**Inserted-blade face mill for general machine shops**

**Who needs it and why**
- Jobbing shops with older 3 kW milling machines face mild steel and grey iron plates and castings.
- They want one cutter whose edges they can renew themselves, so that a worn edge doesn't scrap the tool.

**Work it must do**
- Face a strip 90 mm wide and 3 mm deep in mild steel in one pass, at 120 mm/min or faster.
- Need no more than 3 kW at the cutter.
- Keep all edges within 0.05 mm run-out, axial and radial.

**Upkeep**
- Customers sharpen on their own tool grinders with aluminium-oxide wheels, and have a bench press.
- One set of blades must be restorable to full cutting diameter at least twice.

**Limits**
- Swept diameter: 140 mm at most, to clear the machine's guard.
- Height from arbor flange to cutting plane: 60 mm at most.
- Mass: 3.5 kg at most, as it is lifted onto the arbor by hand.

**What it mounts on**
- A 1-1/2 in shell-mill arbor to ASME B94.19, right-hand rotation.
- Pilot: needs a bore of 38.10 to 38.125 mm.
- Two 5/8 in keys: need a slot 16.0 to 16.26 mm wide and at least 9.5 mm deep.
- Flange: about 95 mm across.
- Retaining screw: 3/4-16, head about 48 mm across, which must stay clear of the work.
- The arbor, keys and screw are the customer's.

**Volume and cost**
- 300 cutters a year.
- Works cost: €1,200 at most, with a full set of blades.
- Processes and suppliers are open.

The designer's answer:

**How big, and how many blades**

I start with the cut. A 4 in cutter would span 90 mm, but its blades would enter at asin(45/50.8) = 62° from the feed direction, where the chip is only 0.46 of its full thickness and the edge tends to rub. At 5 in, 127 mm, they enter at 45° and start at 0.71. A 6 in cutter breaks the 140 mm limit. I take 127 mm.

The edge material sets the speed. Carbide would cut faster, but it needs diamond or silicon-carbide wheels and the customers have aluminium oxide. High-speed steel it is, at about 28 m/min, which is 70 rpm on this diameter. At 0.15 mm a tooth, 12 blades give 12 × 70 × 0.15 = 126 mm/min, barely above the target. Fourteen give 147. Sixteen would shorten the pitch at the rim by 3.3 mm, all of it out of the steel that backs each blade. I take 14.

At about 3 J/mm³ for mild steel, the cut takes 3 × 90 × 147/60 × 3 = 2.0 kW, or 270 N m at 70 rpm. One tooth sees 0.15 × 3 × 3,000 = 1,350 N; I design for 1,500 N on the face and 500 N of end thrust. Positive rakes, 9° axial and 10° radial, suit a light machine.

**Holding a blade without a separate wedge or a screw**

The usual choice is a separate wedge and screw for each blade. The pitch at the 118 mm rim is 26.5 mm. Blade and chip flute take about 21.5 mm of it, so an 8 mm wedge fits only if the pitch grows to 34.5 mm. That leaves room for 10 blades and 105 mm/min, which misses the feed. It also adds 20 small pieces to a cutter with a cost limit.

So each blade is its own wedge. It narrows toward the back and is pressed into a slot that narrows with it. With a friction coefficient of 0.12 on two faces, a wedge locks up to 2 × atan 0.12 = 13.7°. I use 4°. An error in thickness shows as height, multiplied by 1/tan 4° = 14.3. With the smooth wall held to ±0.015 mm and the serrated flanks of slot and blade to ±0.005 mm each, the scatter is (0.015 + 2 × 1.41 × 0.005) × 14.3 = 0.42 mm. The blades go in with 0.5 mm of grinding stock on their ends, which covers it. At 2° the scatter would be 0.83 mm and the stock wouldn't.

Each blade is pressed to a force, 10 kN, and not to a height. That puts 10/(0.12 + 0.17 + 0.07) = 28 kN on each wall: friction on the smooth wall, friction on the 45° flanks, and the taper. At least about 5 kN is then needed to push the blade out, and end thrust only seats it harder. The slot is open at the back, so the blade can't bottom and a drift can knock it out.

Friction alone would hold the blade radially, but it wouldn't give a repeatable step outward. I put 90° serrations on the trailing wall, 16 to the inch. One step adds 3.1 mm to the diameter, which is then ground back to 127 mm. Eight ribs of the slot engage a new blade below the rim chamfer. I want at least five, which allows three steps. Flat crests on both sides leave the load to the flanks.

**The blade**

It is M2, 20 mm wide and 30.7 mm long on its face. It is 7.5 mm thick at the corner and 5.5 mm at the tail. The body's support stops about 9.7 mm from the corner, because of the rim chamfer. Bending there is 1,500 × 9.7/(20 × 6.5²/6) = 103 MPa, little for hardened M2. The 2.7 mm corner at 45° takes most of the 3 mm depth. Clearance is 6° behind all edges, with 2° more behind a 1.5 mm land on the outer edge and corner.

**The body**

The rim is 4.5 mm inside the cutting circle and the face 5.5 mm below the cutting plane. A plain blank of 118 × 45.3 mm weighs 3.9 kg, over the limit. The bore and the screw recess take out about 100 cm³, or 0.8 kg. The recess is 68 mm across, 10 mm clear all round the screw head, and its floor lies 23.8 mm below the cutting plane. Its mouth opens to 77 mm, which leaves a ring about 3 mm wide between it and the slots.

The back seats on a raised pad 82 mm across. The blade slots come out at a radius of about 44 mm there, so only the drive slot breaks the pad. That slot is 16.13 mm wide and 10.5 mm deep, and ends 10 mm below the blades' tails. Each key carries about 270/(2 × 0.03) = 4.5 kN over some 20 × 9 mm, or 25 MPa.

Ahead of each blade, one 16 mm round groove runs up the rim as a flute and across the face as a gash. A tooth removes 0.15 × 90 = 14 mm² of metal, seen along the axis. Loosely curled at five times that, it needs 70 mm²; the flute offers about 100 mm² inside the cutting circle.

The serrated wall ends at the slot's floor in a full round of 0.75 mm radius, because the land bends about that point when the blades are pressed.

**Making 300 a year**

The volume doesn't pay for forging dies. The body is turned from 42CrMo4 bar already hardened and tempered to about 30 HRC, so no quench can warp slots held to hundredths. Flutes, gashes and slots are milled, which asks for open cuts and a stock radius. The serrations are cut by wire, which asks for a slot that runs straight through.

The blades are sawn from ground flat bar, milled soft, hardened, and ground on face and serrations. Their grooves run out at both ends, so a cutter and a wheel can pass. Only the blades are high-speed steel. Nothing is bought in but bar.

**Building it**

1. Wash and deburr everything, and leave the slots dry, as oil lowers the grip.
2. Lay the body on its back and start all blades in the same serration, smooth face leading.
3. Press them in opposite pairs, in rounds of 1, 4, 7, 8.5, 9.5 and 10 kN. All 14 take one round before any takes the next, because each land is backed by the next blade.
4. Grind bore and pad in one chucking. I estimate that the pressed blades move the bore by up to about 0.02 mm, more than its 0.013 mm tolerance, so it can't be finished earlier.
5. Grind end, corner and outer edge of all blades on an arbor, and clock them.

**Check against the brief**

- Cut of 90 × 3 mm at 120 mm/min: met by calculation, 147 mm/min.
- Power: met by calculation, about 2.0 kW.
- Run-out of 0.05 mm: to be tested; I specify 0.03 mm.
- Sharpening with aluminium oxide: met, all edges are M2.
- Two restorations: three steps are available by engagement; the full cycle is to be tested.
- Swept diameter: met, 127 mm, and about 130 mm after a reset, before grinding.
- Height: met, 50.8 mm.
- Mass: met, 2.72 kg.
- Arbor: met, with a bore of 38.10 to 38.113 mm and a drive slot 16.08 to 16.18 mm wide and 10.5 mm deep. The pad lies within the flange, the smooth faces lead for right-hand rotation, and the screw head has 23.8 mm of room below the cutting plane.
- Cost: not costed. The self-wedging blades, bar stock and the small share of high-speed steel serve it. Wire cutting works against it: I estimate about 9 hours a body. An indexing broach is the first thing to look at.

The weak spot is the round at the slot's floor. I estimate about 500 MPa there after pressing, and 630 at the highest force and lowest friction, against a yield of at least 650. That yield must be ordered with the bar, as EN 10083-3 assures only 550 at this diameter. With the next blade out it could reach 670, and about 850 if one blade were pressed fully home between slack neighbours. The rounds prevent only the last case: every reset begins by knocking one blade out beside tight ones. So the slot isn't shown to hold. Before release, the stress must be worked out in detail, with the cutting load and fatigue, and the round enlarged or a higher yield ordered to suit. The rounds remain a requirement, also at a reset, and the customer's press needs a force gauge. The brief promises only a bench press, so the buyer must still be asked whether customers can gauge 10 kN. Resetting restores the diameter but not the height: regrinding the ends costs about 3 mm over a set's life.

design.py (build123d, millimetres) builds the pieces and their assembly, and ends with product, the parts list, where each made piece names the folder of its shop programs. Its other words: joins: how the copies of a body hold; order: each copy with the way it comes from, and how far; show: about six seconds of the product at work; stands: false if it is held, hung or bolted down; mounted: what a wall, door or bench holds; spins: how it spins; part_of: the larger machine; yearly: how many are made in a year; spec: the ratings, loads, sizes and flows of such a product; tolerances: datums, sizes and fits that matter, by piece.

FILE: design.py
"""Right-hand inserted-blade face mill: a slotted body and 14 serrated blades, each its own wedge."""
from math import cos, radians, sin, sqrt, tan

from build123d import *


# Cutter
CUT_D = 127
HEIGHT = 50.8
BLADES = 14
RADIAL_RAKE = 10
AXIAL_RAKE = 9
POSE = 12  # the drive slot's angle to the x axis
RUNOUT = 0.03  # of all edges to bore and pad, axial and radial
FIRST_BLADE = -2  # from the drive slot, which runs out through two blade slots, below the blades

# Body
BODY_D = 118
BODY_H = 45.3
RIM_CHAMFER = 3
PAD_D = 82  # the ground back that seats on the arbor's flange
PAD_H = 1.5  # the rim stands this far clear of the flange
BORE_D = 38.1  # ASME B94.19 shell mill, for a 1-1/2 in arbor
BORE_TOL = 0.013  # over, with the blades driven
BORE_L = 27
BORE_CHAMFER = 1.5
DRIVE_W = 16.13  # ASME B94.19, 16.08 to 16.18, for the arbor's two 5/8 in keys; the slot runs right across
DRIVE_TOL = 0.025  # each flank, from the bore's axis
DRIVE_DEPTH = 10.5
DRIVE_FILLET = 1  # above the keys
RECESS_D = 68  # takes the head of the 3/4-16 arbor screw
RECESS_FILLET = 1.2
MOUTH_D = 77
MOUTH_DEPTH = 6

# Blade
BLADE_W = 20
BLADE_T = 7.5  # over the serrations, at the corner
EDGE_L = 28
CORNER = 2.7  # at 45 degrees
DISH = 1  # the end edge falls toward the axis
TAIL_LEAN = 10
CLEARANCE = 6  # behind all three edges, all along them
LAND = 1.5  # primary land behind the outer edge and the corner
SECONDARY = 2  # further clearance behind the land

# Wedge: each blade is driven to one force, which sets its grip. Errors of thickness only move it along its slot,
# 0.42 at most either way, and the stock on its edges takes that up when the built cutter is ground.
TAPER = 4  # self-locking; end thrust seats it harder
SEAT_FORCE = 10000  # N, within a tenth; the blade then holds about 5000 against a pull
SEAT_ROUNDS = (0.1, 0.4, 0.7, 0.85, 0.95, 1)  # shares of that force: a land needs the next blade tight behind it
GRIP = 0.01  # that force strains each wall of the slot this far
WALL_TOL = 0.015  # the slot's smooth wall, either way
FLANK_TOL = 0.005  # the serrations' flanks, in slot and blade
TAPER_TOL = 0.005  # slot or blade against its master, over the length of the seat
END_STOCK = 0.5  # as driven
CORNER_STOCK = 0.4
OUTER_STOCK = 0.25

# Serrations: 16 to the inch, 90 degrees; flat crests leave the load to the flanks
PITCH = 25.4 / 16
CREST_CUT = 0.15
GROOVE_DEPTH = PITCH / 2 - CREST_CUT
ROOT_R = 0.15  # clears the flat crests
GROOVES = 11
RIBS = 10  # in the slot; the rim cuts the outer ones away

# Blade slot: open at the back, so the blade can't bottom and a drift can knock it out
SLOT_DEPTH = BLADE_W + 1.5 * PITCH  # from the corner; room to set the blade one serration in
RELIEF_DEPTH = 1.5  # the serrated wall runs out into the floor
RELIEF_R = 0.75

# Chip room: one round groove that runs up the rim as a flute and over the face as a gash
FLUTE_D = 16
FLUTE_IN = 0.3  # its axis, inside the corner
FLUTE_AHEAD = 6  # and ahead of the cutting face
GASH_ABOVE = 2  # the gash's axis leaves the flute's above the corner
GASH_SWING = 16  # toward the blade's inner end
GASH_SLOPE = 9
GASH_L = 24
BLEND_R = 2  # over the ridge between the two

# The first blade's frame: origin at its corner, x outward, y up the cutting face, z toward its back
CORNER_X = CUT_D / 2 * cos(radians(RADIAL_RAKE))
CORNER_Y = -CUT_D / 2 * sin(radians(RADIAL_RAKE))
SEAT = Pos(CORNER_X, CORNER_Y, HEIGHT - CORNER * cos(radians(AXIAL_RAKE))) * Rot(X=90 - AXIAL_RAKE)
# Within it, the crests of the serrations: x from the inner edge, y out of the back, z down the grooves
BACK = Pos(-BLADE_W, 0, BLADE_T) * Rot(X=90 + TAPER)
# Within it, the plane of the chip room's axis: x outward, y up the flute
FLUTE = Pos(-FLUTE_IN, 0, -FLUTE_AHEAD) * Rot(Y=GASH_SWING)
FLOOR, RIB = BLADE_W - SLOT_DEPTH, CREST_CUT - GRIP - GROOVE_DEPTH  # the slot's floor and its ribs' crests, in BACK
STATIONS = [Rot(Z=FIRST_BLADE + 360 / BLADES * k) for k in range(BLADES)]
PLACES = [Rot(Z=POSE) * station * SEAT for station in STATIONS]

# The cutting face; both ends of the outer edge lie on the cutting diameter
TAIL_X = sqrt((CUT_D / 2) ** 2 - (CORNER_Y - EDGE_L * sin(radians(AXIAL_RAKE))) ** 2) - CORNER_X
OUTLINE = [(-BLADE_W, -EDGE_L), (TAIL_X, -EDGE_L), (0, 0), (-CORNER, CORNER),
           (-BLADE_W, CORNER - (BLADE_W - CORNER) * tan(radians(DISH)))]


def flank(edge, lean, further=0):
    """The plane that leans in behind an edge of OUTLINE; with further, the steeper one behind its land."""
    start, end = Vector(OUTLINE[edge]), Vector(OUTLINE[edge + 1])
    out, back = (end - start).normalized().cross(Vector(0, 0, 1)), Vector(0, 0, 1)
    heel = start + back * LAND - out * LAND * tan(radians(lean))
    return Plane(heel, z_dir=out * cos(radians(lean + further)) + back * sin(radians(lean + further)))


def outer_flank(further=0):
    """The frame of the cutting cylinder, swung in about the outer edge; with further, swung on about its land's heel."""
    edge, heel = (-TAIL_X, EDGE_L, 0), Pos(-LAND * tan(radians(OUTER_LEAN)), 0, LAND)
    land = Location((0, 0, 0), edge, -CLEARANCE) * SEAT.inverse()
    return heel * Location((0, 0, 0), edge, -further) * heel.inverse() * land


OUTER_LEAN = RADIAL_RAKE + CLEARANCE
CORNER_LEAN = (RADIAL_RAKE + AXIAL_RAKE) / sqrt(2) + CLEARANCE
END_LEAN = AXIAL_RAKE + CLEARANCE
TAIL, END = flank(0, TAIL_LEAN), flank(3, END_LEAN)
CORNER_FLANKS = [flank(2, CORNER_LEAN), flank(2, CORNER_LEAN, SECONDARY)]
OUTER_FLANKS = [outer_flank(), outer_flank(SECONDARY)]


def serrated_wall():
    """The slot's back wall across its ribs, from the rim to the floor, in the frame BACK."""
    points = []
    for k in range(RIBS - 1, -2, -1):
        points += [(k * PITCH + GROOVE_DEPTH, RIB), (k * PITCH, RIB + GROOVE_DEPTH), (k * PITCH - GROOVE_DEPTH, RIB)]
    return points + [(FLOOR, RIB)]


def chip_path():
    """The axis of flute, blend and gash, in the frame FLUTE."""
    with BuildLine() as path:
        FilletPolyline((0, -HEIGHT), (0, GASH_ABOVE), (-GASH_L, GASH_ABOVE + GASH_L * tan(radians(GASH_SLOPE))),
                       radius=FLUTE_D / 2 + BLEND_R)
    return path.wire()


def make_slot():
    """The room of one blade: a serrated wall, a floor, and a smooth wall that closes in toward the back."""
    with BuildPart() as slot:
        with BuildSketch(Plane(SEAT * BACK)):
            Polygon((BLADE_W, RIB), *serrated_wall(), (FLOOR, -2 * BLADE_T), (BLADE_W, -2 * BLADE_T), align=None)
            with Locations((FLOOR, RIB - RELIEF_R)):
                SlotOverall(2 * RELIEF_DEPTH, 2 * RELIEF_R)
        extrude(amount=HEIGHT, both=True)
        split(bisect_by=Plane(SEAT).offset(GRIP))
    return slot.part


def make_chip_room():
    """What is cut away ahead of one blade."""
    path = chip_path()
    with BuildPart() as room:
        with BuildSketch(Plane.XZ.offset(HEIGHT)):
            Circle(FLUTE_D / 2)
        sweep(path=path)
    return SEAT * FLUTE * room.part


def make_body():
    slot, chip_room = make_slot(), make_chip_room()
    with BuildPart() as body:
        with BuildSketch(Plane.YZ) as section:
            Polygon((BORE_D / 2, 0), (PAD_D / 2, 0), (PAD_D / 2 + PAD_H, PAD_H), (BODY_D / 2, PAD_H), (BODY_D / 2, BODY_H),
                    (MOUTH_D / 2, BODY_H), (RECESS_D / 2, BODY_H - MOUTH_DEPTH), (RECESS_D / 2, BORE_L), (BORE_D / 2, BORE_L),
                    align=None)
            chamfer(section.vertices().sort_by_distance((BODY_D / 2, BODY_H, 0))[0], RIM_CHAMFER)
            chamfer(section.vertices().group_by(Axis.X)[0], BORE_CHAMFER)
            fillet(section.vertices().sort_by_distance((RECESS_D / 2, BORE_L, 0))[0], RECESS_FILLET)
        revolve(axis=Axis.Z)
        with BuildSketch(Plane.YZ):  # drive slot
            RectangleRounded(DRIVE_W, 2 * DRIVE_DEPTH, DRIVE_FILLET)
        extrude(amount=CUT_D / 2, both=True, mode=Mode.SUBTRACT)
        with Locations(*STATIONS):
            add(slot, mode=Mode.SUBTRACT)
            add(chip_room, mode=Mode.SUBTRACT)
    return body.part


def make_blade():
    with BuildPart() as blade:
        with BuildSketch(), Locations((-BLADE_W, -EDGE_L)):
            Rectangle(BLADE_W + OUTER_STOCK, EDGE_L + CORNER + END_STOCK, align=Align.MIN)
        extrude(amount=2 * BLADE_T)
        split(bisect_by=Plane(BACK * Rot(X=90)))  # taper
        with BuildSketch(Plane(BACK)) as serrations:
            with Locations(*[((k + 0.5) * PITCH, 0) for k in range(GROOVES)]):
                Polygon((-GROOVE_DEPTH, 0), (0, -GROOVE_DEPTH), (GROOVE_DEPTH, 0), align=None)
            fillet(serrations.vertices().group_by(Axis.Y)[0], ROOT_R)
        extrude(amount=HEIGHT, both=True, mode=Mode.SUBTRACT)
        for plane in [TAIL, END, *CORNER_FLANKS]:
            split(bisect_by=plane, keep=Keep.BOTTOM)
        for frame in OUTER_FLANKS:
            with Locations(frame):
                Cylinder(CUT_D / 2, 3 * HEIGHT, mode=Mode.INTERSECT)
    return blade.part


if __name__ == "__main__":
    body, blade = make_body(), make_blade()
    assembly = Compound(children=[
        Rot(Z=POSE) * body,  # Body-1
        *[place * blade for place in PLACES],  # Blade
    ])

BLADE_NAMES = [f"Blade-{k + 1}" for k in range(BLADES)]
# Where the wedge is gauged, in the blade's frame: from its end, halfway along the smooth face and the first groove's flank
ON_END = Pos((Vector(OUTLINE[4]) - Vector(OUTLINE[3])) / 2) * END.location
ON_FACE = Pos(PITCH - BLADE_W, -EDGE_L / 2, 0)
ON_FLANK = BACK * Pos((PITCH - GROOVE_DEPTH) / 2, -GROOVE_DEPTH / 2, EDGE_L / 2)
product = {
    "name": "Inserted-blade face mill, 5 in, 14 blades",
    "yearly": 300,
    "part_of": "milling machine",
    "pieces": {
        # From bar hardened and tempered to 30 HRC, so no quench follows the slots.
        "Body": {"folder": "body", "material": "alloy steel 42CrMo4", "finish": "steel"},
        "Blade": {"folder": "blade", "material": "high-speed steel M2", "finish": "ground steel"},
    },
    "joins": [[name, "Body-1", "press"] for name in BLADE_NAMES],
    # The blades go in unsharpened, in opposite pairs, and are pressed home in rounds of rising force, also when reset.
    # A copper punch, cut to its slope, bears flat on the sawn end.
    "seating": {"rounds": [share * SEAT_FORCE for share in SEAT_ROUNDS], "note": "all blades take one round's force before any takes the next"},
    "order": [{"put": ["Body-1"]}] + [
        {"put": [BLADE_NAMES[k]], "from": list(-Plane(PLACES[k] * BACK).z_dir), "travel": EDGE_L + 5, "newtons": SEAT_FORCE}
        for first in range(BLADES // 2) for k in (first, first + BLADES // 2)],
    # The last grinding step of each piece is done in the built cutter, in this order; both are drawn as then finished
    "after_assembly": [
        {"piece": "Body", "grind": "bore and pad, in one chucking", "bore": [BORE_D, BORE_D + BORE_TOL]},
        {"piece": "Blade", "grind": "end, corner and outer edge of all blades, on an arbor", "runout": RUNOUT}],
    # At work the body is bolted to the machine's arbor; off it, it lies on its back
    "stands": False,
    "mounted": ["Body-1"],
    "spins": {"axis": [0, 0, 1], "at": [0, 0, 0]},
    "show": [{"move": {"spin": 720}, "seconds": 6, "steady": True}],
    "spec": {
        "size": [CUT_D, CUT_D, HEIGHT], "grams": 2720, "rpm": 70,
        "mates": [["Body-1", "shell mill 1-1/2 in", [0, 0, 0], [0, 0, -1]]],
        # A cut 3 mm deep in mild steel: the cutting force and the end thrust on one blade
        "loads": [{"on": "Blade-1", "newtons": 1500, "way": list(Plane(PLACES[0]).z_dir), "at": list(PLACES[0].position)},
                  {"on": "Blade-1", "newtons": 500, "way": [0, 0, -1], "at": list(PLACES[0].position)}],
    },
    "tolerances": {
        "Body": {"general": "ISO 2768-mK", "datums": [[0, RECESS_D / 2, 0], [0, BORE_D / 2, BORE_L / 2]],
                 "features": [{"at": [0, BORE_D / 2, BORE_L / 2], "size": [0, BORE_TOL], "ra": 0.8},
                              *({"at": [BORE_D / 2 + 5, side * DRIVE_W / 2, DRIVE_DEPTH / 2], "place": DRIVE_TOL} for side in (-1, 1)),
                              *({"at": list((station * SEAT * on).position), "place": band, "taper": TAPER_TOL}
                                for station in STATIONS for on, band in ((ON_FACE, WALL_TOL), (ON_FLANK, FLANK_TOL)))]},
        "Blade": {"general": "ISO 2768-mK", "datums": [list(ON_FACE.position), list(ON_END.position)],
                  "features": [{"at": list(ON_FLANK.position), "place": FLANK_TOL, "taper": TAPER_TOL, "ra": 0.8}]},
    },
}
